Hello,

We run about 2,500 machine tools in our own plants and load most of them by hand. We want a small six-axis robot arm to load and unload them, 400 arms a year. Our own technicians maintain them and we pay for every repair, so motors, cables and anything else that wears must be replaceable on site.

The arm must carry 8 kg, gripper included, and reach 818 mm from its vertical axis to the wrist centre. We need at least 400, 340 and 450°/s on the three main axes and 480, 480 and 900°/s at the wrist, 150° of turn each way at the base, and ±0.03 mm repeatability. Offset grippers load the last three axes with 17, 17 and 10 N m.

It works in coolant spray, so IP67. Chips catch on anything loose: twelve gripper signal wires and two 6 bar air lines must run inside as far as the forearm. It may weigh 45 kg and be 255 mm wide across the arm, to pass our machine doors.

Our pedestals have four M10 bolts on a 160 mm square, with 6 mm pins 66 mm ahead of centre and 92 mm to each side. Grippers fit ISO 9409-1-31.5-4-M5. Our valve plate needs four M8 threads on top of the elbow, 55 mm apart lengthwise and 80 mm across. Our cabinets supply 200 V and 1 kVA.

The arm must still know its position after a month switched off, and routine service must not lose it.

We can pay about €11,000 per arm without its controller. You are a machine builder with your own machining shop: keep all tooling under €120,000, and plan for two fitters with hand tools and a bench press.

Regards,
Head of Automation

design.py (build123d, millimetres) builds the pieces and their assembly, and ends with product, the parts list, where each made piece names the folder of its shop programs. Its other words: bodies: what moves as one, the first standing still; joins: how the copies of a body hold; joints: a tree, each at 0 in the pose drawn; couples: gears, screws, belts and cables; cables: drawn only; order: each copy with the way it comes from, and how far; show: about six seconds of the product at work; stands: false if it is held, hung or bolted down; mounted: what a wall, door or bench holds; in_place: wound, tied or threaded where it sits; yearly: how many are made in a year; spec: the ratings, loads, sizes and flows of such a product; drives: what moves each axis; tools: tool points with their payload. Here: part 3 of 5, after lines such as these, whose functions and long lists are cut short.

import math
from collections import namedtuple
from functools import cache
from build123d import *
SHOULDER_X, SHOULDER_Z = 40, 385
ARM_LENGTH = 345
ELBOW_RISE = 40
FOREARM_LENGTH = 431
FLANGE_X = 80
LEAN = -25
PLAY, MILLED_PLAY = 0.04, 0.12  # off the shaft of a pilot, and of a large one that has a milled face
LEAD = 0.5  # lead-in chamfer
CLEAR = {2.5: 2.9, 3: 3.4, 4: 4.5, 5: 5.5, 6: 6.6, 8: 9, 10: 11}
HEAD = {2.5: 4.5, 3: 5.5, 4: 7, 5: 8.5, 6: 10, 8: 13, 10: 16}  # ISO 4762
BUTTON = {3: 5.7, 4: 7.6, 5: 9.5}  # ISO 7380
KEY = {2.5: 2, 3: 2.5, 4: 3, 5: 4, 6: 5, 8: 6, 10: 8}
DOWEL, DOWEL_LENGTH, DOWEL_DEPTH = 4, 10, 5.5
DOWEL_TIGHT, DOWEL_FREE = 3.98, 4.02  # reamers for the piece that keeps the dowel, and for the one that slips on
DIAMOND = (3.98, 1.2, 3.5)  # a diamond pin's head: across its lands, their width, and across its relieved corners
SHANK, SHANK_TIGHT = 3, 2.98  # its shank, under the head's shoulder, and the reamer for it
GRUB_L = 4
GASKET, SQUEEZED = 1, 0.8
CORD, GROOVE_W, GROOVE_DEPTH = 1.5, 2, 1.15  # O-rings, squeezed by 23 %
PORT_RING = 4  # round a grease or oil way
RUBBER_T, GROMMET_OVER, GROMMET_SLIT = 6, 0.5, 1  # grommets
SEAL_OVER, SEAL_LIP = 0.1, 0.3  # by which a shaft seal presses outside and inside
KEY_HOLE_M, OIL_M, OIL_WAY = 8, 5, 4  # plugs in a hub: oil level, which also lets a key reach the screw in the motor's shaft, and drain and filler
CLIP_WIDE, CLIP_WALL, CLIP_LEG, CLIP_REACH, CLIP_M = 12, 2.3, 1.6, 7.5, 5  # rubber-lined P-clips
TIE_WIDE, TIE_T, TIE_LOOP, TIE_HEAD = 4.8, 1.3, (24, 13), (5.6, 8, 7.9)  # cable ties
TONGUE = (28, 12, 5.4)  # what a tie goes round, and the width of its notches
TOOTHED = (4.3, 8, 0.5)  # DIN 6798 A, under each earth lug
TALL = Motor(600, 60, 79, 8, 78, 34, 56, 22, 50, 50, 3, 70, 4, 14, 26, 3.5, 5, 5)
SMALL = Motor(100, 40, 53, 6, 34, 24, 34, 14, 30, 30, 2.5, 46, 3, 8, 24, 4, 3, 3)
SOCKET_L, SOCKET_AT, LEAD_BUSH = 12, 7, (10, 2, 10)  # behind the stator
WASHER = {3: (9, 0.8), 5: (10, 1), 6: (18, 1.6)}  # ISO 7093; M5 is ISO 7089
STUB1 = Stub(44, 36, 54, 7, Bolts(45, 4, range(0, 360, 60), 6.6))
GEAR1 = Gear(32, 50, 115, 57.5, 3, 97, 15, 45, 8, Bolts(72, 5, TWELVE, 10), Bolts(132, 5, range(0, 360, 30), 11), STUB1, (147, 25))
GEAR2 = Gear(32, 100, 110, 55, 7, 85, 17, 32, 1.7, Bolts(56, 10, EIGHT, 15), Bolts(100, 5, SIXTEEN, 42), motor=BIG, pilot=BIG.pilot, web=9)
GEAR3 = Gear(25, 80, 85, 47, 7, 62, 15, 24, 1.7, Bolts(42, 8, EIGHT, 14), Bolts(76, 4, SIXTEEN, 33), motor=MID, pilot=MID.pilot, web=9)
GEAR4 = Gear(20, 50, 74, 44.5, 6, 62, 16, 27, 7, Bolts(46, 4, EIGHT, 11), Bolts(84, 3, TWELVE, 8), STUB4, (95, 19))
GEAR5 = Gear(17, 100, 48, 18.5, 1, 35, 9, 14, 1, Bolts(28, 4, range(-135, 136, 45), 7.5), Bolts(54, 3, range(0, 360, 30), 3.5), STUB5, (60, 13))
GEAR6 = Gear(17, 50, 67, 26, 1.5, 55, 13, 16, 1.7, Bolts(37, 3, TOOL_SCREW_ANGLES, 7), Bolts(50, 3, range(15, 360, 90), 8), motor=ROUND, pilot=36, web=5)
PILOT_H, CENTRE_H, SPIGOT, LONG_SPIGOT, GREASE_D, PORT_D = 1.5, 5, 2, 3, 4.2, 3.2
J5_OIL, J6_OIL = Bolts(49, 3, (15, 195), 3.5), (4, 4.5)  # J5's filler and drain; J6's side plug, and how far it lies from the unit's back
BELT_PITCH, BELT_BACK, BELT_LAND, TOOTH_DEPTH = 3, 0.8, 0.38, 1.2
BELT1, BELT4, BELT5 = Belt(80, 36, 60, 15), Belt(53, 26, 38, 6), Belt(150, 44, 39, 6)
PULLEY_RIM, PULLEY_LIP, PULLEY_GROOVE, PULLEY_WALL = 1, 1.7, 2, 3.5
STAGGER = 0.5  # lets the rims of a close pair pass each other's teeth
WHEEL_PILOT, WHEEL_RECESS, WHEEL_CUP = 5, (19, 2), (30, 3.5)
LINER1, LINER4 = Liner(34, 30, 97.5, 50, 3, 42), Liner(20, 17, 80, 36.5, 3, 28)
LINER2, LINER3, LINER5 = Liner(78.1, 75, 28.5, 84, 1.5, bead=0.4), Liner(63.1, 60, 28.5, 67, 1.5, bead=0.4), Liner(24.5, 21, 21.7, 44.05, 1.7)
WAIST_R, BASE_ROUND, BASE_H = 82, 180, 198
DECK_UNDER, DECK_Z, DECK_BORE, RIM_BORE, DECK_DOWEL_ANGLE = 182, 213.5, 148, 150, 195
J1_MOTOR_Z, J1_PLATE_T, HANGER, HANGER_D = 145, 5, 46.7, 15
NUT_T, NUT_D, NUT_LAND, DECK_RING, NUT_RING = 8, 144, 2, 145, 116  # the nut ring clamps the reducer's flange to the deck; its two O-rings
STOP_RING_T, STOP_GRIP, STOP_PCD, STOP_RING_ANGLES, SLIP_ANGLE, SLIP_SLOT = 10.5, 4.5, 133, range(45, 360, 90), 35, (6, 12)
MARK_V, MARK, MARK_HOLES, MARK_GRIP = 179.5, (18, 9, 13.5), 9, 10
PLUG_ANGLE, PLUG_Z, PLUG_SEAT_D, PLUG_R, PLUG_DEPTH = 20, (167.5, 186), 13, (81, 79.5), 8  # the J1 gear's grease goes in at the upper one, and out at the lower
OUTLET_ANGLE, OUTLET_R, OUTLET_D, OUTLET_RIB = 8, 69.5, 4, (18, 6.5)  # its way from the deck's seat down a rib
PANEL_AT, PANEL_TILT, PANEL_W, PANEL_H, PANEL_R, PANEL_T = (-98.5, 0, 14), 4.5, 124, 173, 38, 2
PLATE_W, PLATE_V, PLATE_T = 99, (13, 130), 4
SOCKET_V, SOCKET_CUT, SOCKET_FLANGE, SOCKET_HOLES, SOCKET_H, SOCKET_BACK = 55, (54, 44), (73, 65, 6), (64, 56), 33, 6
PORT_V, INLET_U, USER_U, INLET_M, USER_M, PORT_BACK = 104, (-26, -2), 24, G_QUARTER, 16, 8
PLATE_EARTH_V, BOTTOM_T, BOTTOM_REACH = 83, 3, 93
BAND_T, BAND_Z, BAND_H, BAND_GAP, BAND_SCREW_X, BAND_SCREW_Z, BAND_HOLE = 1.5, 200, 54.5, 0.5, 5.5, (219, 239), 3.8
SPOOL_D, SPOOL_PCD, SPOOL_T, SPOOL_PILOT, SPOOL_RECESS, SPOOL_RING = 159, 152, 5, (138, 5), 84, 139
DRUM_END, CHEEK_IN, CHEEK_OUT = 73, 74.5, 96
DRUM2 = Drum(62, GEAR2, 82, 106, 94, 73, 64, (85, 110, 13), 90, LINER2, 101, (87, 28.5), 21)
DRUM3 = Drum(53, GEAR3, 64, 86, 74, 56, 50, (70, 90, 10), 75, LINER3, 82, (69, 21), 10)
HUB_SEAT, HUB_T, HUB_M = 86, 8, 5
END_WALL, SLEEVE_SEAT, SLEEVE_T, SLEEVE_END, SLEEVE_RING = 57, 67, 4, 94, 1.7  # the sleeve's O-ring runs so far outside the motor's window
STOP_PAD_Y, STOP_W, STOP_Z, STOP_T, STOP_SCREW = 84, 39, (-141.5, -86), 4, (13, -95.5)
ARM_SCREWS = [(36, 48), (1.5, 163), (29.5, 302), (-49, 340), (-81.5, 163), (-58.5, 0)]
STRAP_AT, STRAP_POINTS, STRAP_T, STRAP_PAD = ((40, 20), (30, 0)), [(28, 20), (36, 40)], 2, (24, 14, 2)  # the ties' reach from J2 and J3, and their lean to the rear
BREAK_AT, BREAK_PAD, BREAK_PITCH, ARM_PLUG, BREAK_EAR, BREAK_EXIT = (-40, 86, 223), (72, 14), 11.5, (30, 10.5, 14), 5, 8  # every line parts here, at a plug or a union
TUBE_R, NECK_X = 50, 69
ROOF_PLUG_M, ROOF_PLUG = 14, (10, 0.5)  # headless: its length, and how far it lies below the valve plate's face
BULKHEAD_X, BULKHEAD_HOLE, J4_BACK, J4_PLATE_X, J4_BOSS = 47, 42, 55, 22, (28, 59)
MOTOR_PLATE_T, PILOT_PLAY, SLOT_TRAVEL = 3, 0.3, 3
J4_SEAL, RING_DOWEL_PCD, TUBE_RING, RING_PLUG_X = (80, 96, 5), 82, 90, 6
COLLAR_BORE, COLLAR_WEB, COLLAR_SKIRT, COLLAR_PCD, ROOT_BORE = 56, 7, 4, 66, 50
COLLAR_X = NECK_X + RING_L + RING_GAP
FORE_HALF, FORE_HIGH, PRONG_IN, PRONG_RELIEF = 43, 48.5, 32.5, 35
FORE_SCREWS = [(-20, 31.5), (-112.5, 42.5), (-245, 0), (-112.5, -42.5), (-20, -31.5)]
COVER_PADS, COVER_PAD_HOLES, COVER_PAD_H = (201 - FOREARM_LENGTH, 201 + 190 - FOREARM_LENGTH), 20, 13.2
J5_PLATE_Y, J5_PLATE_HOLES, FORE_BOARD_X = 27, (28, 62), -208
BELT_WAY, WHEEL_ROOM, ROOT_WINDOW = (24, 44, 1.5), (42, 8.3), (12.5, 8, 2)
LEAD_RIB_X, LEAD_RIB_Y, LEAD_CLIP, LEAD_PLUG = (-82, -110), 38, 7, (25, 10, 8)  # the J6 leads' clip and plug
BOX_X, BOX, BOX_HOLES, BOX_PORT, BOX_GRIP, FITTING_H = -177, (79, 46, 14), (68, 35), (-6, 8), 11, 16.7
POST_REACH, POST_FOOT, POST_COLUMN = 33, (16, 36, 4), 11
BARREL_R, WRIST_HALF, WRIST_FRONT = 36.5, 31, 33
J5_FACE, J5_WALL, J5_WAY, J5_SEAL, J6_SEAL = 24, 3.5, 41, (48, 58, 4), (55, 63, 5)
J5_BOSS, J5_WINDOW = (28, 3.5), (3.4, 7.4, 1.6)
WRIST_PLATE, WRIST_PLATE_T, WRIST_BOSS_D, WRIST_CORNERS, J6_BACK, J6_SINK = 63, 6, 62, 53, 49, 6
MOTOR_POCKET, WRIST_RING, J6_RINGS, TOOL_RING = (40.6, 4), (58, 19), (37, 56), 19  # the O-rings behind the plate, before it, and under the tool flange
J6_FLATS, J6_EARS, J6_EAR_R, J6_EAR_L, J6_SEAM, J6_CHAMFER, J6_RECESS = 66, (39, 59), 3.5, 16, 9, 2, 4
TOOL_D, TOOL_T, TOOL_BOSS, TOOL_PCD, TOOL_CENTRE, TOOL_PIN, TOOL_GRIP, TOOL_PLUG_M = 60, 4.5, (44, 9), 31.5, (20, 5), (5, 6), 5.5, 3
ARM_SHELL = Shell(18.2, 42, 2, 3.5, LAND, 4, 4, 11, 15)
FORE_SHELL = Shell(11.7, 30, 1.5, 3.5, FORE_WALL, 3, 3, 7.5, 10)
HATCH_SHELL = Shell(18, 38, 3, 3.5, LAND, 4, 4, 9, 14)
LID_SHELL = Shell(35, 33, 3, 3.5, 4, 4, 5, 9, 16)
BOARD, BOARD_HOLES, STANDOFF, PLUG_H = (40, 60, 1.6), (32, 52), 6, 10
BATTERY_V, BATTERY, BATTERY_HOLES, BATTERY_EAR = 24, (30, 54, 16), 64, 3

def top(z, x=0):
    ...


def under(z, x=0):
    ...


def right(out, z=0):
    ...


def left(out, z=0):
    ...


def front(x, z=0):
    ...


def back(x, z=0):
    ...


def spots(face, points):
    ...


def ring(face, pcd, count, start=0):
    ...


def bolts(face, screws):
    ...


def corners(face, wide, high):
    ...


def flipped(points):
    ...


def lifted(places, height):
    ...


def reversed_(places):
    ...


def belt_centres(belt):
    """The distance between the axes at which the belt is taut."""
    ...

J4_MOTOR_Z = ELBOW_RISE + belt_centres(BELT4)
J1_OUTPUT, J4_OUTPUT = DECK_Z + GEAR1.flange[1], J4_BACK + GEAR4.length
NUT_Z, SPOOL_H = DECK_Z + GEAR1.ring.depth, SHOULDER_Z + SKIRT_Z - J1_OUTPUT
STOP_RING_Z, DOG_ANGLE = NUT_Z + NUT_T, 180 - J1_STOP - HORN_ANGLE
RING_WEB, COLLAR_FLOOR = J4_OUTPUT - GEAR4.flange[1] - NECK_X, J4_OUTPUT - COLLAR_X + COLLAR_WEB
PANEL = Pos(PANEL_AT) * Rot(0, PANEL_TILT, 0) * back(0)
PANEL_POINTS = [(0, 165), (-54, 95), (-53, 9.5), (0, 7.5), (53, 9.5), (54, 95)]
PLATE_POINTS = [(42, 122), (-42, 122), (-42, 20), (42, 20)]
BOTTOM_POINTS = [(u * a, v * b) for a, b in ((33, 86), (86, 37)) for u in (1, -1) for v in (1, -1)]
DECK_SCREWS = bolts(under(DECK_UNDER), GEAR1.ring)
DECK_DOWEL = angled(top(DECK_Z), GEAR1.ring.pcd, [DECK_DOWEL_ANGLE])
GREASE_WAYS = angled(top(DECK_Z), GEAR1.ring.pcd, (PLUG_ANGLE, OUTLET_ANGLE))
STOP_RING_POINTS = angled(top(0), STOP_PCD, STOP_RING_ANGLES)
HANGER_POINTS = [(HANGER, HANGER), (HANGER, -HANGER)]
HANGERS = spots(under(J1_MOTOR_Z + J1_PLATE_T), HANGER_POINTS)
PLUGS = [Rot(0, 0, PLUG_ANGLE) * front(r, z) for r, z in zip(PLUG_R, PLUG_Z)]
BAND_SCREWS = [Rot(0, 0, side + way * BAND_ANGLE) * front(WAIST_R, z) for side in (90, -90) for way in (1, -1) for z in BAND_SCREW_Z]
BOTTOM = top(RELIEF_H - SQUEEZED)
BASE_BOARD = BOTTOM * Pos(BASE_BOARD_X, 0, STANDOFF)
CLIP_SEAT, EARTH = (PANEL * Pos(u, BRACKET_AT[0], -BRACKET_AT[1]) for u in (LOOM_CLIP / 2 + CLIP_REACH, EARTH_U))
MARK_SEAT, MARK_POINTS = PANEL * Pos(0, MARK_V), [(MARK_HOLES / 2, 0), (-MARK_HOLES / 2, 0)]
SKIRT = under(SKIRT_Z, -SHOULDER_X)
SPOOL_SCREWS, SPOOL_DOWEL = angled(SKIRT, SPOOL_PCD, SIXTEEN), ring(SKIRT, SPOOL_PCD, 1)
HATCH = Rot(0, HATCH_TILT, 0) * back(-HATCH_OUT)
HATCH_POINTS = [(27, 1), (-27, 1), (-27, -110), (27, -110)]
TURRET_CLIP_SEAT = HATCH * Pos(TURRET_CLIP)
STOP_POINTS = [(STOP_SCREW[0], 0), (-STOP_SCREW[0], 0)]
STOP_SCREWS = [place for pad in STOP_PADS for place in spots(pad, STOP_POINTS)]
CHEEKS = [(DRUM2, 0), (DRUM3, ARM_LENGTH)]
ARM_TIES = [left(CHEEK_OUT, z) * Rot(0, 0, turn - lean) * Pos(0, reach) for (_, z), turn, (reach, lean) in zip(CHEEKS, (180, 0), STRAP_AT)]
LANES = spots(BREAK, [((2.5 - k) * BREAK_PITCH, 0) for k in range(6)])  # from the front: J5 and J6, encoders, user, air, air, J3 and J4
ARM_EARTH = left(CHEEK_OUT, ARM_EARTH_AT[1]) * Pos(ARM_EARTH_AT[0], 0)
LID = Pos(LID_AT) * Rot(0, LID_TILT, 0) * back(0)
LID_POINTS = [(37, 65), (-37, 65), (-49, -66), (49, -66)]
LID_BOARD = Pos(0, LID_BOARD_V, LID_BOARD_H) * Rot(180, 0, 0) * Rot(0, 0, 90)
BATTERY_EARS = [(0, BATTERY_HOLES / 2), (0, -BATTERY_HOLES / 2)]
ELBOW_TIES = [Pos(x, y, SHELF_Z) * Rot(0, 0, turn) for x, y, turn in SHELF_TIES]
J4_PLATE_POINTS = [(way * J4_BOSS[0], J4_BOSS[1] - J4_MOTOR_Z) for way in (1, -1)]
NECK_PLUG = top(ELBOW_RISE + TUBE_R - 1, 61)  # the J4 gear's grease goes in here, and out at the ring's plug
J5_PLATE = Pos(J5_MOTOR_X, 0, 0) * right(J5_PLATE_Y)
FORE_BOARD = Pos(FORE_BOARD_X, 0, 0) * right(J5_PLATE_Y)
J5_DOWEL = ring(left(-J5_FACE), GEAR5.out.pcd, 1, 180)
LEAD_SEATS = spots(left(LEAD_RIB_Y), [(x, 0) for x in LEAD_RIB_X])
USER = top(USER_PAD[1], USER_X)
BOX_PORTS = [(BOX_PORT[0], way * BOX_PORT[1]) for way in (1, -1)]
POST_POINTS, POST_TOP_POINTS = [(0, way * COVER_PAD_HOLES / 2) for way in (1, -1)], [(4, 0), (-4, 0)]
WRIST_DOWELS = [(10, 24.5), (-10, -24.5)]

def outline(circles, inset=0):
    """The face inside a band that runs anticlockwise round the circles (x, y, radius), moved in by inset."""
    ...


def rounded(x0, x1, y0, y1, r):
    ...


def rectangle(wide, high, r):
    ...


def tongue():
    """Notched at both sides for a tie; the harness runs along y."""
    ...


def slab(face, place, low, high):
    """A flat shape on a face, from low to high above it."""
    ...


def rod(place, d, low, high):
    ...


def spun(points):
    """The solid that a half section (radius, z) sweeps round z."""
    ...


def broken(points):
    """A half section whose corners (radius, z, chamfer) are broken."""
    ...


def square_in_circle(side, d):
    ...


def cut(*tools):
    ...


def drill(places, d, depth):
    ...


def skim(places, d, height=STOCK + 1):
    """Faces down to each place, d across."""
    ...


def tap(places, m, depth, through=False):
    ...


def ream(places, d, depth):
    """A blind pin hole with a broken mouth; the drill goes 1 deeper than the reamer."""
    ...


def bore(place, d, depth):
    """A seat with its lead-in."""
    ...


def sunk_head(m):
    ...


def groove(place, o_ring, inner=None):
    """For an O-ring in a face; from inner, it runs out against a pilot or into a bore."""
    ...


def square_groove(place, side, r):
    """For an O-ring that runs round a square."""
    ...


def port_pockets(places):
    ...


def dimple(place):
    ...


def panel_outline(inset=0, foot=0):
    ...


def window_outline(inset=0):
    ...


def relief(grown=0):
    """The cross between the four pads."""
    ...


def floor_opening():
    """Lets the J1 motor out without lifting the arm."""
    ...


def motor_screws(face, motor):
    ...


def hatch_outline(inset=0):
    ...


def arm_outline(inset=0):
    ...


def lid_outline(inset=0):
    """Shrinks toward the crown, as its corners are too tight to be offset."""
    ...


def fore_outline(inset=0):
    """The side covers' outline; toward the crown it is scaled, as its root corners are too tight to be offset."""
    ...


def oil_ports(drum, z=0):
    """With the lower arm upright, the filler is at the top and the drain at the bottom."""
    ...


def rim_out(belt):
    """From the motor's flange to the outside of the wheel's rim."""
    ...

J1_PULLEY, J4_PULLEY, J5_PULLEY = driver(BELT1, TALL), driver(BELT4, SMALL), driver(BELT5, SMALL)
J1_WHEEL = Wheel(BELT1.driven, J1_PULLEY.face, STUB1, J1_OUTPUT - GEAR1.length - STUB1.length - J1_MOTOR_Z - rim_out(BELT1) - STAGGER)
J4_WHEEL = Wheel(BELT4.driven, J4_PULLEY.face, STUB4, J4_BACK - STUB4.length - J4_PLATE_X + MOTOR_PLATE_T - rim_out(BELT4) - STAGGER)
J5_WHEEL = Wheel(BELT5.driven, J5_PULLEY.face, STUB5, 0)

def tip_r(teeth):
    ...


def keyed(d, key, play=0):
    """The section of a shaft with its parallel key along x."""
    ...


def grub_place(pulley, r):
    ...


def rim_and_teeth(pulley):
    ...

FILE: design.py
def pulley_section(pulley):
    hub = [(pulley.bore / 2, -pulley.hub_l, 0.3), (pulley.hub_d / 2, -pulley.hub_l, 0.3), (pulley.hub_d / 2, 0), (tip_r(pulley.teeth) + PULLEY_LIP, 0)]
    return broken([*hub, *rim_and_teeth(pulley), (pulley.bore / 2, PULLEY_RIM + pulley.face, 0.3)])


def wheel_section(wheel):
    """A hollow wheel is centred round its shaft's end; the J5 wheel is a cup over the reducer's bearing boss."""
    stub, rim, high = wheel.stub, tip_r(wheel.teeth) + PULLEY_LIP, PULLEY_RIM + wheel.face
    if stub.bore:
        end = -wheel.reach - SPIGOT
        return broken([(stub.bore / 2, -wheel.reach), (stub.d / 2, -wheel.reach), (stub.d / 2, end, 0.3), (rim, end, 0.3), *rim_and_teeth(wheel), (stub.bore / 2, high, 0.3)])
    (recess, sunk), (cup, deep) = WHEEL_RECESS, WHEEL_CUP
    return [(WHEEL_PILOT / 2, sunk), (recess / 2, sunk), (recess / 2, 0), (rim, 0), *rim_and_teeth(wheel), (cup / 2, high), (cup / 2, high - deep), (WHEEL_PILOT / 2, high - deep)]


def wheel_screws(wheel):
    return bolts(top(PULLEY_RIM + wheel.face) if wheel.stub.bore else under(WHEEL_RECESS[1]), wheel.stub.screws)


def cut_teeth(pulley):
    floor = tip_r(pulley.teeth) - TOOTH_DEPTH + PULLEY_GROOVE / 2
    groove = slab(outline([(floor, 0, PULLEY_GROOVE / 2), (floor + 3, 0, PULLEY_GROOVE / 2)]), top(PULLEY_RIM), 0, pulley.face)
    cut(*(Rot(0, 0, k * 360 / pulley.teeth) * groove for k in range(pulley.teeth)))


def make_pulley(pulley):
    with BuildPart() as part:
        add(spun(pulley_section(pulley)))
        cut_teeth(pulley)
        cut(slab(keyed(pulley.bore, pulley.key), top(0), -pulley.hub_l, PULLEY_RIM + pulley.face))
        tap([grub_place(pulley, pulley.hub_d / 2)], 3, PULLEY_WALL + 1, through=True)
    return part.part


def make_wheel(wheel):
    with BuildPart() as part:
        add(spun(wheel_section(wheel)))
        cut_teeth(wheel)
        drill(wheel_screws(wheel), CLEAR[wheel.stub.screws.m], PULLEY_RIM + wheel.face + wheel.reach)
    return part.part


def make_j1_pulley():
    return make_pulley(J1_PULLEY)


def make_j1_wheel():
    return make_wheel(J1_WHEEL)


def make_j4_pulley():
    return make_pulley(J4_PULLEY)


def make_j4_wheel():
    return make_wheel(J4_WHEEL)


def make_j5_pulley():
    return make_pulley(J5_PULLEY)


def make_j5_wheel():
    return make_wheel(J5_WHEEL)

# Milled pieces
def make_wrist_plate():
    high = J6_BACK - WRIST_FRONT
    seat, screws = high - GEAR6.web, reversed_(bolts(top(J6_SINK), GEAR6.ring))
    with BuildPart() as plate:
        extrude(rectangle(WRIST_PLATE, WRIST_PLATE, 5), WRIST_PLATE_T, dir=(0, 0, 1))
        add([rod(top(0), WRIST_BOSS_D, WRIST_PLATE_T, high), rod(top(high), GEAR6.pilot - PLAY, 0, PILOT_H)])
        cut(slab(rectangle(MOTOR_POCKET[0], *MOTOR_POCKET), top(0), 0, seat))
        square_groove(under(0), *WRIST_RING)
        groove(top(high), J6_RINGS[0], GEAR6.pilot - PLAY)
        groove(top(high), J6_RINGS[1])
        bore(under(seat), SMALL.pilot, GEAR6.web + PILOT_H)
        tap(motor_screws(under(seat), SMALL), SMALL.m, GEAR6.web, through=True)
        skim(screws, HEAD[3] + 0.5, J6_SINK)
        drill(screws, CLEAR[3], high - J6_SINK)
        drill(corners(top(WRIST_PLATE_T), WRIST_CORNERS, WRIST_CORNERS), CLEAR[4], WRIST_PLATE_T)
        ream(spots(under(0), flipped(WRIST_DOWELS)), DOWEL_FREE, DOWEL_DEPTH)
    return plate.part


def box_outlets():
    return spots(front(BOX[0] / 2, BOX[2] / 2), [(v, 0) for _, v in BOX_PORTS])


def make_air_box():
    """Leads the two air lines out through the cover to M5 outlets that face forward."""
    screws = corners(top(BOX_GRIP), *BOX_HOLES)
    with BuildPart() as box:
        extrude(rectangle(*BOX[:2], 6), BOX[2], dir=(0, 0, 1))
        chamfer(box.edges().group_by(Axis.Z)[-1], 1)
        skim(screws, HEAD[3] + 0.5, BOX[2])
        drill(screws, CLEAR[3], BOX_GRIP)
        tap(spots(under(0), BOX_PORTS), 5, 7)
        tap(box_outlets(), 5, 8)
        drill(box_outlets(), 4.2, BOX[0] / 2 - BOX_PORT[0])
    return box.part


def make_zero_mark():
    """Stands under the turret's rear lug at J1 zero; screwed on, as it would not draw from the sand"""
    screws = spots(top(MARK_GRIP), MARK_POINTS)
    with BuildPart() as mark:
        extrude(rectangle(*MARK[:2], 2), MARK[2], dir=(0, 0, 1))
        skim(screws, HEAD[3] + 0.5, MARK[2])
        drill(screws, CLEAR[3], MARK_GRIP)
    return mark.part


def make_cable_post():
    wide, long, thick = POST_FOOT
    with BuildPart() as post:
        extrude(rectangle(wide, long, wide / 2 - 1), thick, dir=(0, 0, 1))
        extrude(rectangle(wide, POST_COLUMN, 2), POST_REACH, dir=(0, 0, 1))
        drill(spots(top(thick), POST_POINTS), CLEAR[4], thick)
        tap(spots(top(POST_REACH), POST_TOP_POINTS), 4, 8)
    return post.part


# Flat pieces: an outline, less its openings, and tapped holes by size
Flat = namedtuple("Flat", "face thick tapped")


def disc(d, at=(0, 0)):
    return Pos(*at) * Face(Wire.make_circle(d / 2))


def flat_points(places):
    return [(place.position.X, place.position.Y) for place in places]


def pierced(face, d, points, *openings):
    return face.cut(*(disc(d, at) for at in points), *openings).faces()[0]


def make_flat(flat):
    with BuildPart() as part:
        extrude(flat.face, flat.thick, dir=(0, 0, 1))
        for m, points in flat.tapped.items():
            tap(spots(top(flat.thick), points), m, flat.thick, through=True)
    return part.part


def bottom_outline():
    return (relief(-1) & Face.make_rect(2 * BOTTOM_REACH, 2 * BOTTOM_REACH)).faces()[0]


def plate_outline():
    return outline(rounded(-PLATE_W / 2, PLATE_W / 2, *PLATE_V, 6))


def motor_plate(face, motor, thick, m, points, along):
    """Its screws sit in slots, so that the motor slides to tighten its belt."""
    slots = [outline([(u + way * along[0] * SLOT_TRAVEL / 2, v + way * along[1] * SLOT_TRAVEL / 2, CLEAR[m] / 2) for way in (1, -1)]) for u, v in points]
    return Flat(pierced(face, motor.pilot + PILOT_PLAY, [(0, 0)], *slots), thick, {motor.m: flat_points(motor_screws(top(0), motor))})


def bottom_plate():
    return Flat(pierced(bottom_outline(), CLEAR[4], BOTTOM_POINTS), BOTTOM_T, {3: flat_points(corners(BASE_BOARD, *BOARD_HOLES))})


def panel():
    return Flat(pierced(panel_outline(), CLEAR[4], PANEL_POINTS + PLATE_POINTS, window_outline()), PANEL_T, {})


def connector_plate():
    tapped = {4: [*flat_points(corners(Pos(0, SOCKET_V), *SOCKET_HOLES)), (0, PLATE_EARTH_V)], INLET_M: [(u, PORT_V) for u in INLET_U], USER_M: [(USER_U, PORT_V)]}
    return Flat(pierced(plate_outline(), CLEAR[4], PLATE_POINTS, Pos(0, SOCKET_V) * rectangle(*SOCKET_CUT, 3)), PLATE_T, tapped)


def stop_plate():
    """A dog for a switch or block that the user may set to narrow the range of J1, whose own stop is inside the base."""
    low, high = (z - STOP_SCREW[1] for z in STOP_Z)
    return Flat(pierced(outline(rounded(-STOP_W / 2, STOP_W / 2, low, high, 3)), CLEAR[5], STOP_POINTS), STOP_T, {})


def cable_strap():
    """Holds a tongue under the harness, where it leaves a sleeve."""
    (near, far), root = [(u, v, 6) for u, v in STRAP_POINTS], (TONGUE[0] / 4, TONGUE[1] - 2, 7)
    face = tongue().fuse(outline([root, near]), outline([near, far])).clean().faces()[0]
    return Flat(pierced(face, CLEAR[4], STRAP_POINTS), STRAP_T, {})


def j1_motor_plate():
    points = [(x - belt_centres(BELT1), y) for x, y in HANGER_POINTS]
    face = (rectangle(TALL.frame + 1, TALL.frame + 1, 6) + outline([(u, v, HANGER_D / 2 + 1) for u, v in points])).faces()[0]
    return motor_plate(face, TALL, J1_PLATE_T, 6, points, (1, 0))


def j4_motor_plate():
    (u, v), edge = J4_PLATE_POINTS[0], SMALL.frame / 2 - 4
    half = [(edge, -edge, 4.5), (u + 1, v - 2, 5), (u + 1, v + 2, 5), (edge, edge, 4.5)]
    face = outline(half + [(-x, y, r) for x, y, r in half[::-1]])
    return motor_plate(face, SMALL, MOTOR_PLATE_T, 4, J4_PLATE_POINTS, (0, 1))


def j5_motor_plate():
    face = rectangle(SMALL.frame + 2, J5_PLATE_HOLES[1] + 10, 3)
    return motor_plate(face, SMALL, MOTOR_PLATE_T, 4, flat_points(corners(top(0), *J5_PLATE_HOLES)), (1, 0))


def cover_gasket(section, shell, points):
    opening = section(shell.land).cut(*(disc(3 * shell.m, at) for at in points))
    return Flat(pierced(section(0.3), shell.m + 0.2, points, opening), GASKET, {})


def bottom_gasket():
    return Flat(pierced(bottom_outline(), CLEAR[4], BOTTOM_POINTS, floor_opening()), GASKET, {})


def panel_gasket():
    return panel()._replace(thick=GASKET)


def plate_gasket():
    return Flat(pierced(plate_outline(), CLEAR[4], PLATE_POINTS, window_outline()), GASKET, {})


def turret_gasket():
    return cover_gasket(hatch_outline, HATCH_SHELL, HATCH_POINTS)


def arm_gasket():
    return cover_gasket(arm_outline, ARM_SHELL, ARM_SCREWS)


def elbow_gasket():
    return cover_gasket(lid_outline, LID_SHELL, LID_POINTS)


def forearm_gasket():
    return cover_gasket(fore_outline, FORE_SHELL, FORE_SCREWS)


def box_gasket():
    ports = outline([(u, v, 7) for u, v in BOX_PORTS])
    return Flat(pierced(rectangle(*BOX[:2], 6), CLEAR[3], flat_points(corners(top(0), *BOX_HOLES)), ports), GASKET, {})


def grommet(seat, window):
    """Slit, to go round the harness; its seat squeezes it shut on the cables."""
    slit = Pos(seat / 2, 0) * Face.make_rect(seat, GROMMET_SLIT)
    return Flat(disc(seat + 2 * GROMMET_OVER).cut(window, slit).faces()[0], RUBBER_T, {})


def j5_grommet():
    return grommet(LINER5.bore, rectangle(*J5_WINDOW))


def root_grommet():
    return grommet(ROOT_BORE, rectangle(*ROOT_WINDOW))


def cable_pad():
    return Flat(rectangle(*STRAP_PAD[:2], 2), STRAP_PAD[2], {})


def make_bottom_plate():
    return make_flat(bottom_plate())


def make_panel():
    return make_flat(panel())


def make_connector_plate():
    return make_flat(connector_plate())


def make_stop_plate():
    return make_flat(stop_plate())


def make_cable_strap():
    return make_flat(cable_strap())


def make_j1_motor_plate():
    return make_flat(j1_motor_plate())


def make_j4_motor_plate():
    return make_flat(j4_motor_plate())


def make_j5_motor_plate():
    return make_flat(j5_motor_plate())


def make_bottom_gasket():
    return make_flat(bottom_gasket())


def make_panel_gasket():
    return make_flat(panel_gasket())


def make_plate_gasket():
    return make_flat(plate_gasket())


def make_turret_gasket():
    return make_flat(turret_gasket())


def make_arm_gasket():
    return make_flat(arm_gasket())


def make_elbow_gasket():
    return make_flat(elbow_gasket())


def make_forearm_gasket():
    return make_flat(forearm_gasket())


def make_box_gasket():
    return make_flat(box_gasket())


def make_j5_grommet():
    return make_flat(j5_grommet())


def make_root_grommet():
    return make_flat(root_grommet())


def make_cable_pad():
    return make_flat(cable_pad())


def make_band():
    """One half of the band round the base's rim."""
    with BuildPart() as band:
        with BuildSketch():
            Circle(WAIST_R)
            Circle(WAIST_R - BAND_T, mode=Mode.SUBTRACT)
            split(bisect_by=Plane.YZ.offset(BAND_GAP / 2))
        extrude(amount=BAND_H)
        drill([top(-BAND_Z) * place for place in BAND_SCREWS if place.position.X > 0], BAND_HOLE, BAND_T + 1)
    return band.part


def make_encoder_board():
    with BuildPart() as board:
        extrude(rectangle(*BOARD[:2], 3), BOARD[2], dir=(0, 0, 1))
        drill(corners(top(BOARD[2]), *BOARD_HOLES), 3.2, BOARD[2])
    return board.part


# Servo motors: the flange is at z = 0, the shaft points up, and the sockets face +x
def air_gap(motor):
    return 0.55 * motor.frame, 5 - motor.stator, -motor.flange


def motor_sockets(motor):
    """Power with brake, and encoder."""
    if motor.leads:
        return spots(front(motor.brake_d / 2 + LEAD_BUSH[1], -motor.stator - LEAD_BUSH[2]), [(way * LEAD_BUSH[0] / 5, 0) for way in (1, -1)])
    return spots(front(motor.frame / 2, -motor.stator - SOCKET_AT), [(way * motor.frame / 8, 0) for way in (1, -1)])


@cache
def make_stator(motor):
    notch = outline([(r, 0, HEAD[motor.m] / 2 + 0.5) for r in (motor.pcd / 2, motor.pcd)])
    with BuildPart() as stator:
        extrude(square_in_circle(motor.frame, motor.corner), motor.flange if motor.leads else motor.stator, dir=(0, 0, -1))
        add([rod(top(0), motor.pilot - PLAY, 0, motor.pilot_h), rod(top(0), motor.frame - 0.2, -motor.stator, 0)])
        cut(*(slab(notch, Rot(0, 0, 45 + 90 * k), -motor.stator, -motor.flange) for k in range(4)))
        drill(motor_screws(top(0), motor), CLEAR[motor.m], motor.flange)
        if motor.o_ring:
            groove(top(0), motor.o_ring)
        cut(rod(top(0), *air_gap(motor)), rod(top(0), motor.shaft + 4, -motor.flange, motor.pilot_h), rod(top(0), motor.shaft, -motor.stator, 0))
    return stator.part


@cache
def make_rotor(motor):
    core, low, high = air_gap(motor)
    with BuildPart() as rotor:
        add(rod(top(0), motor.shaft - 0.06, 4 - motor.stator - motor.brake - motor.encoder, 0))
        add([rod(top(0), core - 1, low + 0.05, high - 0.05), rod(top(0), motor.shaft + 3.94, high - 1, motor.shoulder)])
        add(slab(keyed(motor.shaft, motor.key, 0.02), top(0), motor.shoulder, motor.shaft_l))
        tap([top(motor.shaft_l)], motor.end_m, 2.7 * motor.end_m)
    return rotor.part


@cache
def make_brake(motor):
    with BuildPart() as brake:
        add(rod(top(-motor.stator), motor.brake_d, -motor.brake, 0))
        if motor.leads:
            add(rod(front(motor.brake_d / 2, -motor.stator - LEAD_BUSH[2]), LEAD_BUSH[0], -2, LEAD_BUSH[1]))
        else:
            add([slab(rectangle(motor.frame / 4 - 1, SOCKET_L, 1), place, -motor.frame / 4, 0) for place in motor_sockets(motor)])
        drill([top(-motor.stator)], motor.shaft, motor.brake)
    return brake.part


@cache
def make_encoder(motor):
    with BuildPart() as encoder:
        add(rod(top(-motor.stator - motor.brake), motor.encoder_d, -motor.encoder, 0))
        fillet(encoder.edges().sort_by(Axis.Z)[0], 2)
        drill([top(-motor.stator - motor.brake)], motor.shaft, motor.encoder - 3)
    return encoder.part


# Strain wave units: the output face is at z = 0, and the unit lies below it
def spline_r(gear):
    return 1.27 * gear.size


def roller_ring(gear, play=0):
    """The side of the output with its crossed rollers, downward, and on along the flexspline."""
    r, z = gear.out_d / 2 + play, 3 - gear.out_l
    floor = math.copysign(play, spline_r(gear) - gear.out_d / 2) - gear.out_l
    return [(r, z + 2), (r + 2, z), (r, z - 2), (r, floor), (spline_r(gear) + play, floor)]


def housing_holes(gear):
    """The tapped holes in the back of a housing: places, size and depth."""
    return reversed_(bolts(top(-gear.length), gear.ring)), gear.ring.m, gear.ring.depth


def output_holes(gear):
    return bolts(top(-J6_RECESS if gear is GEAR6 else 0), gear.out), gear.out.m, gear.out.depth


def oil_holes(gear):
    """The plugged holes in the housings of J5 and J6."""
    if gear is GEAR5:
        return bolts(under(-gear.length), J5_OIL), J5_OIL.m, J5_OIL.depth
    return [left(gear.od / 2, J6_OIL[1] - gear.length)], J6_OIL[0], GRUB_L + 1.5


def stub_holes(gear):
    screws = gear.stub.screws
    return bolts(under(-gear.length - gear.stub.length), screws), screws.m, screws.depth


def j6_outside():
    """Two flats with an ear at each end for the screws that close the unit, a seam, and the seal's seat."""
    rim, face = (GEAR6.od - PLAY) / 2, top(-GEAR6.nose)
    ears = corners(face, *J6_EARS)
    block = rectangle(*(size + 2 * J6_EAR_R for size in J6_EARS), J6_EAR_R)
    cut(spun([(rim - 0.4, -J6_SEAM), (rim, -J6_SEAM), (rim, -J6_SEAM - 0.6), (rim - 0.4, -J6_SEAM - 0.6)]))
    add(slab(block, face, -J6_EAR_L, 0) - rod(face, GEAR6.od - 2, -J6_EAR_L, 0))
    cut(*(slab(Face.make_rect(GEAR6.od, 2 * GEAR6.length), side(J6_FLATS / 2), 0, 5) for side in (left, right)))
    cut(*(rod(place, 5.6, -2.5, 0) - rod(place, 4.5, -2.5, -0.5) for place in ears), *(slab(hexagon(2), place, -2, 0) for place in ears))
    drill([face], *J6_SEAL[1:])
    dimple(left(J6_FLATS / 2, -J6_SEAM))  # the flange's pin hole stands by it at J6 zero


def gear_flange(gear, thick):
    d, seat = gear.flange
    return spun([(r, z - seat) for r, z in ((gear.od / 2 - 1, 0), (d / 2, 0), (d / 2, thick), (gear.od / 2 - 1, thick))])


def j1_grease_ways():
    """New grease comes in by the rollers, and drives the old out past the teeth."""
    r, inner, seat = GEAR1.ring.pcd / 2, spline_r(GEAR1) - 1, -GEAR1.flange[1]
    middle, level, teeth = (inner + GEAR1.od / 2) / 2, seat + GEAR1.ring.depth / 2, GEAR1.wall + PORT_D - GEAR1.length
    inlet = [rod(top(0, r), PORT_D, seat, level + 2), rod(front(0, level), PORT_D - 0.2, inner, r)]
    outlet = [inlet[0], rod(front(0, level), PORT_D - 0.2, middle, r), rod(top(0, middle), PORT_D, teeth - 2, level + 2), rod(front(0, teeth), PORT_D - 0.2, inner, middle)]
    return [Rot(0, 0, angle) * way for angle, ways in ((PLUG_ANGLE, inlet), (OUTLET_ANGLE, outlet)) for way in ways]


@cache
def make_gear_housing(gear):
    """The circular spline, with the outer race."""
    rim, end, input_r = (gear.od - PLAY) / 2, -gear.length, (gear.pilot or gear.stub.shaft) / 2
    rear = [(spline_r(gear) + 0.05, end + gear.wall), (input_r, end + gear.wall), (input_r, end), (rim, end, J6_CHAMFER if gear is GEAR6 else LEAD)]
    with BuildPart() as housing:
        add(spun(broken([(gear.out_d / 2 + 0.05, -gear.nose), *roller_ring(gear, 0.05), *rear, (rim, -gear.nose, LEAD)])))
        if gear in (GEAR2, GEAR3):
            screws = bolts(top(end + gear.ring.depth), gear.ring)
            skim(screws, HEAD[gear.ring.m] + 0.5, gear.length)
            drill(screws, CLEAR[gear.ring.m], gear.length)
        elif gear is GEAR5:
            screws = reversed_(bolts(top(-gear.flange[1] - gear.ring.depth), gear.ring))
            add([gear_flange(gear, gear.flange[1] - gear.length), rod(under(end), J5_BOSS[0], 0, J5_BOSS[1]) - rod(under(end), 2 * input_r, 0, J5_BOSS[1])])
            skim(screws, BUTTON[gear.ring.m] + 0.3)
            drill(screws, CLEAR[gear.ring.m], gear.ring.depth)
            tap(*oil_holes(gear), through=True)
            cut(*(rod(Rot(0, 0, -angle) * front(0, end + J5_OIL.depth + 0.5), 2, spline_r(gear) - 1, J5_OIL.pcd / 2) for angle in J5_OIL.angles))
        elif gear is GEAR6:
            tap(*housing_holes(gear), through=True)
            tap(*oil_holes(gear), through=True)
            drill(oil_holes(gear)[0], PORT_D, gear.od / 2 - spline_r(gear) + 1)
            j6_outside()
        else:
            add(gear_flange(gear, gear.ring.depth))
            drill(bolts(under(-gear.flange[1]), gear.ring), CLEAR[gear.ring.m], gear.ring.depth)
        if gear is GEAR1:
            skim(on(top(-J1_OUTPUT), DECK_DOWEL), DOWEL_FREE, gear.ring.depth)
            cut(*j1_grease_ways())
        if gear is GEAR4:
            cut(*(rod(left(0, x - J4_OUTPUT), PORT_D, spline_r(gear) - 1, rim) for x in (NECK_PLUG.position.X, NECK_X + RING_PLUG_X)))
    return housing.part


@cache
def make_gear_output(gear):
    """The flexspline, with the inner race."""
    r, mouth = spline_r(gear), gear.wall + 0.3 - gear.length
    floor = [(r - 1, -gear.out_l - 0.4), (gear.centre / 2, -gear.out_l - 0.4)]
    with BuildPart() as output:
        add(spun(broken([(gear.centre / 2, 0, LEAD), (gear.out_d / 2, 0, LEAD), *roller_ring(gear), (r, mouth), (r - 1, mouth), *floor])))
        if gear is GEAR5:
            add(rod(top(0), gear.centre + 1, -gear.out_l - 0.4, -LONG_SPIGOT - 0.5))
            ream(on(left(-J5_FACE).inverse(), J5_DOWEL), DOWEL_FREE, DOWEL_DEPTH)
        if gear is GEAR6:
            bore(top(0), TOOL_BOSS[0], J6_RECESS)
            groove(top(-J6_RECESS), TOOL_RING)
        for drum, _ in CHEEKS:
            if gear is drum.gear:
                ream(ring(top(0), drum.pin_pcd, 1), DOWEL_FREE, DOWEL_LENGTH / 2)  # shuts the pin's head in
                groove(top(0), gear.centre + 1, gear.centre - 1)
                port_pockets(oil_ports(drum))
                drill(oil_ports(drum), OIL_WAY, gear.out_l + 1)
        tap(*output_holes(gear), through=True)
    return output.part


def motor_face(gear):
    return top(-gear.length - gear.web)


def shaft_end(gear):
    """The wave generator's hub stands a little past the shaft, so that the washer bears on it."""
    return motor_face(gear) * top(gear.motor.shaft_l + 0.2)


@cache
def make_wave_generator(gear):
    motor, stub, end = gear.motor, gear.stub, top(-gear.length)
    with BuildPart() as generator:
        add(rod(end, 2 * spline_r(gear) - 2.1, gear.wall + 0.3, gear.wall + (0.26 if gear is GEAR5 else 0.36) * gear.size))
        if motor:
            add(rod(motor_face(gear), 1.6 * motor.shaft, motor.shoulder, motor.shaft_l + 0.2))
            cut(slab(keyed(motor.shaft, motor.key), motor_face(gear), 0, motor.shaft_l + 1))
        else:
            add([rod(end, stub.d - PLAY, -stub.length, -0.4), rod(end, stub.shaft - PLAY, -1, gear.wall + 1)])
            if stub.bore:
                add(rod(end, gear.centre - 1, gear.wall + 1, gear.length - 1))
                cut(rod(end, stub.bore, -stub.length, gear.length))
            else:
                add(rod(end, WHEEL_PILOT - PLAY, -stub.length - SPIGOT, 0))
            tap(*stub_holes(gear), through=True)
    return generator.part


# Standard parts
def hexagon(across):
    return Face(Wire.make_polygon([(across / math.sqrt(3) * math.cos(k * math.pi / 3), across / math.sqrt(3) * math.sin(k * math.pi / 3)) for k in range(6)]))


@cache
def cap_screw(m, length):
    with BuildPart() as screw:
        add(spun(broken([(0, -length), (m / 2, -length, 0.12 * m), (m / 2, 0), (HEAD[m] / 2, 0), (HEAD[m] / 2, m, 0.1 * m), (0, m)])))
        cut(slab(hexagon(KEY[m]), top(m), -0.55 * m, 0))
    return screw.part


@cache
def button_screw(m, length):
    rim, high = BUTTON[m] / 2, 0.55 * m
    with BuildPart() as screw:
        with BuildSketch(Plane.XZ):
            with BuildLine():
                Polyline((0.4 * rim, high), (0, high), (0, -length), (0.38 * m, -length), (m / 2, 0.12 * m - length), (m / 2, 0), (rim, 0), (rim, 0.15 * high))
                RadiusArc((rim, 0.15 * high), (0.4 * rim, high), -1.15 * rim)
            make_face()
        revolve(axis=Axis.Z)
        cut(slab(hexagon(0.62 * m), top(high), -0.6 * high, 0))
    return screw.part


@cache
def sunk_screw(m, length):
    with BuildPart() as screw:
        add([sunk_head(m), spun(broken([(0, -length), (m / 2, -length, 0.1 * m), (m / 2, 0), (0, 0)]))])
        cut(slab(hexagon(0.62 * m), top(0), -0.44 * m, 0))
    return screw.part


@cache
def set_screw(m, length):
    with BuildPart() as screw:
        add(spun(broken([(0, -length), (m / 2, -length, 0.12 * m), (m / 2, 0), (0, 0)])))
        cut(slab(hexagon(m / 2), top(0), -0.4 * length, 0))
    return screw.part


def make_dowel():
    return spun(broken([(0, 0), (DOWEL / 2, 0, 0.4), (DOWEL / 2, DOWEL_LENGTH, 0.4), (0, DOWEL_LENGTH)]))


def make_diamond_pin():
    """Its lands face along y: it clocks a reducer, and gives way along the radius, where the pilot locates."""
    (d, land, waist), shank = DIAMOND, DOWEL_LENGTH / 2
    half = [(land / 2, -d / 2), (waist / 2, 0), (land / 2, d / 2)]
    with BuildPart() as pin:
        add(spun(broken([(0, shank), (d / 2, shank), (d / 2, DOWEL_LENGTH, 0.3), (0, DOWEL_LENGTH)])))
        extrude(Face(Wire.make_polygon(half + [(-x, -y) for x, y in half])), DOWEL_LENGTH, dir=(0, 0, 1), mode=Mode.INTERSECT)
        add(spun(broken([(0, 0), (SHANK / 2, 0, 0.4), (SHANK / 2, shank), (0, shank)])))
    return pin.part


@cache
def make_washer(m):
    (rim, thick), hole = WASHER[m], round(1.06 * m, 1) / 2
    return spun([(hole, 0), (rim / 2, 0), (rim / 2, thick), (hole, thick)])


def make_bearing_ring(bearing, outer):
    """A sealed thin ball bearing, parted along its balls."""
    small, large, wide = bearing
    corner = 0.6 if wide > 7 else 0.3
    r, ball, side = (small + large) / 4 + 0.03 * outer, (large - small) / 10, large / 2 if outer else small / 2
    return spun(broken([(side, 0, corner), (r, 0), (r, wide / 2 - ball), (r + ball, wide / 2), (r, wide / 2 + ball), (r, wide), (side, wide, corner)]))


def make_shaft_seal(shaft, housing, wide):
    """The open side faces down."""
    r, rim, wall = shaft / 2, housing / 2 + SEAL_OVER, min(1.5, (housing - shaft) / 7)
    lip = [(r + 0.8 * wall, wide), (r - SEAL_LIP, 0.3 * wide), (r + 0.8 * wall, 0.1 * wide), (r + 1.5 * wall, 0.1 * wide), (r + 1.5 * wall, wide - wall)]
    return spun(broken([*lip, (rim - wall, wide - wall), (rim - wall, 0), (rim, 0, 0.3), (rim, wide, 0.3)]))


@cache
def make_o_ring(inside):
    return Solid.make_torus((inside + CORD) / 2, CORD / 2)


def make_square_o_ring(side, r):
    """As it lies in its groove."""
    with BuildPart() as cord:
        with BuildSketch(Plane.XZ), Locations((side / 2, 0)):
            Circle(CORD / 2)
        sweep(path=rectangle(side, side, r).outer_wire())
    return cord.part


def make_belt(belt):
    """The driver's axis is at the origin and the wheel's along x; the teeth in mesh are left out"""
    span = belt_centres(belt)
    wheels = [(0, 0, tip_r(belt.driver)), (span, 0, tip_r(belt.driven))]
    slant = math.degrees(math.asin((wheels[1][2] - wheels[0][2]) / span))
    teeth = [Rot(0, 0, way * slant) * Pos(x, way * wheels[0][2]) for way in (1, -1) for x in range(7, int(span) - 7, BELT_PITCH)]
    with BuildPart() as loop:
        add(slab(outline(wheels, -BELT_LAND - BELT_BACK) - outline(wheels), top(0), -belt.width / 2, belt.width / 2))
        add([rod(place, PULLEY_GROOVE - 0.2, -belt.width / 2, belt.width / 2) for place in teeth])
    return loop.part


def make_robot_connector():
    wide, high, thick = SOCKET_FLANGE
    with BuildPart() as socket:
        extrude(rectangle(wide, high, 4), thick, dir=(0, 0, 1))
        add([slab(rectangle(SOCKET_CUT[0] + 2, SOCKET_CUT[1] + 3, 5), top(0), thick, SOCKET_H), slab(rectangle(SOCKET_CUT[0] - 1, SOCKET_CUT[1] - 1, 3), top(0), -SOCKET_BACK, 0)])
        cut(slab(rectangle(SOCKET_CUT[0] - 4, SOCKET_CUT[1] - 3, 2), top(SOCKET_H), -12, 0))
        with Locations(top(SOCKET_H - 12)), GridLocations(7, 6, 7, 6):
            Cylinder(1, 16)  # pins
        add(slab(Face.make_rect(4, 4), Pos(0, SOCKET_CUT[1] / 2 - 2, SOCKET_H), -12, 0))  # key
        drill(corners(top(thick), *SOCKET_HOLES), CLEAR[4], thick)
    return socket.part


def make_user_connector():
    with BuildPart() as socket:
        extrude(rectangle(24, 24, 3), 2.5, dir=(0, 0, 1))
        add([rod(top(0), 18, 2.5, 15), rod(top(0), USER_M, -PORT_BACK, 0)])
        cut(rod(top(15), 13, -8, 0) - slab(Face.make_rect(2, 3), Pos(0, 6.5, 15), -8, 0))
    return socket.part


def make_air_inlet():
    """Rc1/4 outside, with its pipe plug in; a 4 mm tube pushes in behind; it screws into the plate, without its lock nut"""
    with BuildPart() as inlet:
        extrude(hexagon(19), 12, dir=(0, 0, 1))
        add([rod(top(0), INLET_M, -PORT_BACK, 0), rod(top(12), 13, 0, 1.5)])
        cut(slab(hexagon(6), top(13.5), -4, 0), rod(top(-PORT_BACK), 4, 0, 12))
    return inlet.part


def make_air_fitting():
    with BuildPart() as fitting:
        extrude(hexagon(10), 4, dir=(0, 0, 1))
        add([rod(top(0), 5, -4, 0), rod(top(0), 9.8, 4, FITTING_H - 2.2), rod(top(0), 8, 4, FITTING_H)])
        cut(rod(top(0), 2.5, -4, 2), rod(top(0), 4, 2, FITTING_H))
    return fitting.part


def make_standoff():
    with BuildPart() as standoff:
        extrude(hexagon(5.5), STANDOFF, dir=(0, 0, 1))
        add(rod(top(0), 3, -BOTTOM_T, 0))
        drill([top(STANDOFF)], 3, STANDOFF - 0.8)
    return standoff.part


def make_battery():
    with BuildPart() as battery:
        extrude(rectangle(*BATTERY[:2], 3), BATTERY[2], dir=(0, 0, 1))
        extrude(outline([(u, v, 4.5) for u, v in BATTERY_EARS]), BATTERY_EAR, dir=(0, 0, 1))
        drill(spots(top(BATTERY_EAR), BATTERY_EARS), CLEAR[3], BATTERY_EAR)
    return battery.part


def make_earth_lug():
    with BuildPart() as lug_:
        extrude(pierced(outline([(0, 0, 4), (0, 8, 2)]), 4.3, [(0, 0)]), 1, dir=(0, 0, 1))
        add(rod(left(0, 2), 4, 6, 14))
    return lug_.part


def make_toothed_washer():
    inner, outer, thick = TOOTHED
    with BuildPart() as washer:
        with BuildSketch():
            Circle(outer / 2)
            Circle(inner / 2, mode=Mode.SUBTRACT)
            with PolarLocations(outer / 2, 9):
                Rectangle(2, 0.6, mode=Mode.SUBTRACT)
        extrude(amount=thick)
    return washer.part


def make_p_clip(d):
    """Band and lining in one; the screw is at the origin, and the cables run along y"""
    r, reach = d / 2 + CLIP_WALL, d / 2 + CLIP_REACH
    with BuildPart() as clip:
        with BuildSketch(Plane.XZ):
            with Locations((-reach, 0)):
                Rectangle(reach + CLIP_WIDE / 2, CLIP_LEG, align=(Align.MIN, Align.MIN))
            with Locations((-reach, r)):
                Circle(r - 0.1)
                Circle(d / 2, mode=Mode.SUBTRACT)
        extrude(amount=CLIP_WIDE / 2, both=True)
        drill([top(CLIP_LEG)], CLIP_M + 0.3, CLIP_LEG)
    return clip.part


def make_lead_plug():
    """Plug and socket, mated, with the ear that holds them"""
    long, wide, high = LEAD_PLUG
    beside = LEAD_CLIP / 2 + CLIP_REACH
    with BuildPart() as pair:
        add([slab(rectangle(long, wide, 1), Pos(0, beside), 0, high), slab(outline([(0, 0, 4), (0, beside, 4)]), top(0), 0, CLIP_LEG)])
        drill([top(CLIP_LEG)], CLEAR[3], CLIP_LEG)
    return pair.part


def make_arm_plug():
    """Plug and socket, mated, with the ear that holds them"""
    long, wide, high = ARM_PLUG
    with BuildPart() as pair:
        add([slab(rectangle(wide, long, 1), Pos(0, BREAK_EAR + long / 2), 0, high), slab(outline([(0, 0, 4), (0, 2 * BREAK_EAR, 4)]), top(0), 0, CLIP_LEG)])
        drill([top(CLIP_LEG)], CLEAR[3], CLIP_LEG)
    return pair.part

def make_air_union():
    long, wide, _ = ARM_PLUG
    tube = left(BREAK_EAR, BREAK_EXIT)
    with BuildPart() as union:
        add([rod(tube, wide - 0.5, 0, long), slab(outline([(0, 0, 4), (0, 2 * BREAK_EAR, 4)]), top(0), 0, CLIP_LEG), slab(Face.make_rect(4, BREAK_EAR), Pos(0, 2 * BREAK_EAR), 0, BREAK_EXIT / 2)])
        cut(rod(tube, 4, 0, long))
        drill([top(CLIP_LEG)], CLEAR[3], CLIP_LEG)
    return union.part


def make_cable_tie():
    """Drawn tight round a tongue and the harness, its tail cut off"""
    (wide, high), (out, along, tall) = TIE_LOOP, TIE_HEAD
    loop = [(wide / 2 - 0.1, 0.1, 0.1), (wide / 2 - 2, high - 2, 2), (2 - wide / 2, high - 2, 2), (0.1 - wide / 2, 0.1, 0.1)]
    with BuildPart() as tie:
        add(slab((outline(loop, -TIE_T) - outline(loop)).faces()[0], right(0), -TIE_WIDE / 2, TIE_WIDE / 2))
        add(slab(rectangle(out, along, 1), Pos(-(wide + out + TIE_T) / 2, 0, high - tall), 0, tall))
    return tie.part


def make_roof_plug():
    long = ROOF_PLUG[0]
    with BuildPart() as screw_plug:
        add(spun(broken([(0, -long), (ROOF_PLUG_M / 2, -long, 1), (ROOF_PLUG_M / 2, 0), (0, 0)])))
        cut(slab(hexagon(6), top(0), -5, 0))
    return screw_plug.part


BASE = Rot(0, 0, -90)
TURRET = BASE * top(SHOULDER_Z, SHOULDER_X)
ARM = TURRET * Rot(0, LEAN, 0)
ELBOW = ARM * top(ARM_LENGTH)
FORE = ELBOW * top(ELBOW_RISE, FOREARM_LENGTH)
TUBE = ELBOW * front(0, ELBOW_RISE)

# The reducers' output faces, and the motors' flanges, with their sockets to the rear or the left
HALF = Rot(0, 0, 180)
J1 = BASE * top(J1_OUTPUT)
J2 = TURRET * right(DRUM_END) * HALF
J3 = ELBOW * right(DRUM_END) * HALF
J4 = TUBE * top(J4_OUTPUT)
J5 = FORE * left(-J5_FACE)
J6 = FORE * front(J6_BACK + GEAR6.length)
J1_PLATE = BASE * top(J1_MOTOR_Z, belt_centres(BELT1))
M1 = J1_PLATE * HALF
M2, M3, M6 = (face * motor_face(gear) for face, gear in ((J2, GEAR2), (J3, GEAR3), (J6, GEAR6)))
M4 = ELBOW * front(J4_PLATE_X - MOTOR_PLATE_T, J4_MOTOR_Z)
M5 = FORE * J5_PLATE * HALF

# Other places
HUB2, HUB3 = (ARM * right(DRUM_END, z) for _, z in CHEEKS)
DECK_PIN = BASE * DECK_DOWEL[0] * Rot(0, 0, DECK_DOWEL_ANGLE) * top(-DOWEL_LENGTH / 2)
OUTPUT_PINS = [hub * under(DOWEL_LENGTH / 2, drum.pin_pcd / 2) for hub, drum in ((HUB2, DRUM2), (HUB3, DRUM3))]
RING, COLLAR = TUBE * top(NECK_X), TUBE * top(COLLAR_X)
NUT_RING_AT, STOP_RING = BASE * top(NUT_Z), BASE * top(STOP_RING_Z)
SLEEVES = [link * left(SLEEVE_SEAT) for link in (TURRET, ELBOW)]
PULLEY1 = M1 * top(TALL.shoulder + J1_PULLEY.hub_l)
PULLEY4, PULLEY5 = (motor * top(SMALL.shoulder + pulley.hub_l) for motor, pulley in ((M4, J4_PULLEY), (M5, J5_PULLEY)))
WHEEL1 = BASE * under(J1_MOTOR_Z + rim_out(BELT1) + STAGGER)
WHEEL4 = ELBOW * back(J4_PLATE_X - MOTOR_PLATE_T + rim_out(BELT4) + STAGGER, ELBOW_RISE)
WHEEL5 = FORE * left(-J5_PLATE_Y - rim_out(BELT5))
J1_LINER, J4_LINER = J1 * top(HUB_T), COLLAR * top(COLLAR_FLOOR)
TOOL = FORE * front(FLANGE_X - TOOL_BOSS[1])
ON_GASKET, IN_GASKET = top(SQUEEZED), top((SQUEEZED - GASKET) / 2)
REAR_PANEL = BASE * PANEL * ON_GASKET
REAR_PLATE = REAR_PANEL * top(PANEL_T) * ON_GASKET
SOCKET = REAR_PLATE * Pos(0, SOCKET_V, PLATE_T)
INLETS = [REAR_PLATE * Pos(u, PORT_V, PLATE_T) for u in INLET_U]
USER_IN, USER_OUT = REAR_PLATE * Pos(USER_U, PORT_V, PLATE_T), FORE * USER
TURRET_COVER, ELBOW_COVER = TURRET * HATCH * ON_GASKET, ELBOW * LID * ON_GASKET
ARM_RIGHT, ARM_LEFT = (ARM * side(CHEEK_OUT) * ON_GASKET for side in (right, left))
FORE_RIGHT, FORE_LEFT = (FORE * side(FORE_HALF) * ON_GASKET for side in (right, left))
BOX_PAD, POST = (FORE_LEFT * top(COVER_PAD_H, x) for x in (BOX_X, COVER_PADS[1]))
AIR_BOX = BOX_PAD * ON_GASKET
FITTINGS = spots(AIR_BOX * under(0), BOX_PORTS)
BOARDS = [BASE * BASE_BOARD, ELBOW_COVER * LID_BOARD, FORE * FORE_BOARD * under(BOARD[2])]
QUARTER = Rot(0, 0, 90)
EARTHS = [BASE * EARTH * HALF, ARM * ARM_EARTH, REAR_PLATE * Pos(0, PLATE_EARTH_V) * under(0) * QUARTER]
LUGS = lifted(EARTHS, TOOTHED[2])
PANEL_SCREWS = spots(REAR_PANEL * top(PANEL_T), PANEL_POINTS)
PANEL_EARTH = PANEL_SCREWS.pop(3)
LOOM_CLIPS, LEAD_CLIP_AT = [BASE * CLIP_SEAT, TURRET * TURRET_CLIP_SEAT * Rot(0, 0, 225)], FORE * LEAD_SEATS[0] * Rot(0, 0, -90)
TIES = [*(ARM * tie for tie in ARM_TIES), *(ELBOW * tie for tie in ELBOW_TIES)]
PLUG_LANES, UNION_LANES = [ARM * LANES[k] for k in (0, 1, 2, 5)], [ARM * lane for lane in LANES[3:5]]


def on(link, places, height=0):
    return [link * place * top(height) for place in places]


def cap(body, m, length, places):
    return Fastener(f"ISO4762 M{m}x{length}", body, places, cap_screw, (m, length))


def button(body, m, length, places):
    return Fastener(f"ISO7380 M{m}x{length}", body, places, button_screw, (m, length))


def sunk(body, m, length, places):
    return Fastener(f"ISO10642 M{m}x{length}", body, places, sunk_screw, (m, length))


def washer(body, m, places):
    return Fastener(f"ISO7089 M{m}", body, places, make_washer, (m,))


def o_ring(body, inside, places, sunk_by=GROOVE_DEPTH / 2):
    return Fastener(f"ORING {inside}x{CORD}", body, lifted(places, -sunk_by), make_o_ring, (inside,))


def grub(body, m, places, length=GRUB_L):
    return Fastener(f"ISO4026 M{m}x{length}", body, places, set_screw, (m, length))


def key_plug(body, hub):
    return grub(body, KEY_HOLE_M, [hub * top(HUB_T)], HUB_T)


def dowel(body, places):
    return Fastener(f"ISO2338 {DOWEL}x{DOWEL_LENGTH}", body, lifted(places, -DOWEL_LENGTH / 2), make_dowel, ())


def flange_screws(body, face, motor, length):
    return cap(body, motor.m, length, motor_screws(face * under(-motor.flange), motor))


def gear_screws(body, face, gear, length):
    return cap(body, gear.ring.m, length, bolts(face * top(gear.ring.depth - gear.length), gear.ring))


def output_screws(body, seat, gear, length):
    return cap(body, gear.out.m, length, bolts(seat, gear.out))


def liner_screws(body, seat, liner):
    return cap(body, 3, 8, ring(seat * top(liner.thick), liner.pcd, 2))


def pulley_screw(body, place, pulley):
    return grub(body, 3, [place * grub_place(pulley, pulley.bore / 2 + GRUB_L)])


def on_washer(face, gear):
    return [face * shaft_end(gear) * top(WASHER[gear.motor.end_m][1])]


def cover_screws(body, face, shell, points, length):
    return button(body, shell.m, length, spots(face * top(shell.seat), points))


# Cap screws are class 12.9, and go on clean, dry faces: the J2 and J3 outputs hold 1200 and 570 N m by friction, their hubs 760 and 600, and each is dowelled too
# All screws and plugs but those of the earth go in with sealing threadlocker; it is not drawn, nor is the sealant in the corners of pilots and behind the band
Fastener = namedtuple("Fastener", "standard body places make sizes")
FASTENERS = {
    "Bottom screw": button("base", 4, 10, spots(BASE * BOTTOM * under(-BOTTOM_T), BOTTOM_POINTS)),
    "Base board screw": button("base", 3, 6, corners(BOARDS[0] * top(BOARD[2]), *BOARD_HOLES)),
    "Earth screw": button("base", 4, 8, lifted(LUGS[:1], 1)),
    "Plate earth screw": button("base", 4, 5, lifted(LUGS[2:], 1)),
    "Panel earth screw": button("base", 4, 10, [PANEL_EARTH * top(TOOTHED[2])]),
    "Base clip screw": button("base", CLIP_M, 10, lifted(LOOM_CLIPS[:1], CLIP_LEG)),
    "Mark screw": cap("base", 3, 16, spots(BASE * MARK_SEAT * top(MARK_GRIP), MARK_POINTS)),
    "Panel screw": button("base", 4, 10, PANEL_SCREWS),
    "Plate screw": button("base", 4, 16, spots(REAR_PLATE * top(PLATE_T), PLATE_POINTS)),
    "Connector screw": button("base", 4, 10, corners(SOCKET * top(SOCKET_FLANGE[2]), *SOCKET_HOLES)),
    "Base plug": button("base", 5, 6, on(BASE, PLUGS)),
    "Band screw": button("base", 3, 8, on(BASE, BAND_SCREWS)),
    "Deck dowel": dowel("base", on(BASE, DECK_DOWEL, GEAR1.ring.depth)),
    "Deck screw": cap("base", GEAR1.ring.m, 50, on(BASE, DECK_SCREWS)),
    "Grease O-ring": o_ring("base", PORT_RING, on(BASE, GREASE_WAYS)),
    "Deck O-ring": o_ring("base", DECK_RING, [NUT_RING_AT * under(0)], GROOVE_W / 2),
    "Nut ring O-ring": o_ring("base", NUT_RING, [STOP_RING]),
    "Stop ring washer": washer("base", 5, on(STOP_RING, STOP_RING_POINTS, STOP_GRIP)),
    "Stop ring screw": cap("base", 5, 12, on(STOP_RING, STOP_RING_POINTS, STOP_GRIP + WASHER[5][1])),
    "J1 motor screw": flange_screws("base", M1, TALL, 12),
    "J1 plate screw": cap("base", 6, 16, on(BASE, HANGERS, J1_PLATE_T)),
    "J1 pulley screw": pulley_screw("J1 rotor", PULLEY1, J1_PULLEY),
    "J1 wheel screw": cap("J1 input", STUB1.screws.m, 22, on(WHEEL1, wheel_screws(J1_WHEEL))),
    "J1 output screw": output_screws("turret", J1 * top(HUB_T), GEAR1, 16),
    "J1 liner screw": liner_screws("turret", J1_LINER, LINER1),
    "Spool dowel": dowel("turret", on(TURRET, SPOOL_DOWEL)),
    "Spool screw": cap("turret", 4, 16, on(TURRET, SPOOL_SCREWS, SPOOL_T)),
    "Spool O-ring": o_ring("turret", SPOOL_RING, [TURRET * SKIRT]),
    "Turret clip screw": button("turret", CLIP_M, 10, lifted(LOOM_CLIPS[1:], CLIP_LEG)),
    "Stop washer": washer("turret", 5, on(TURRET, STOP_SCREWS, STOP_T)),
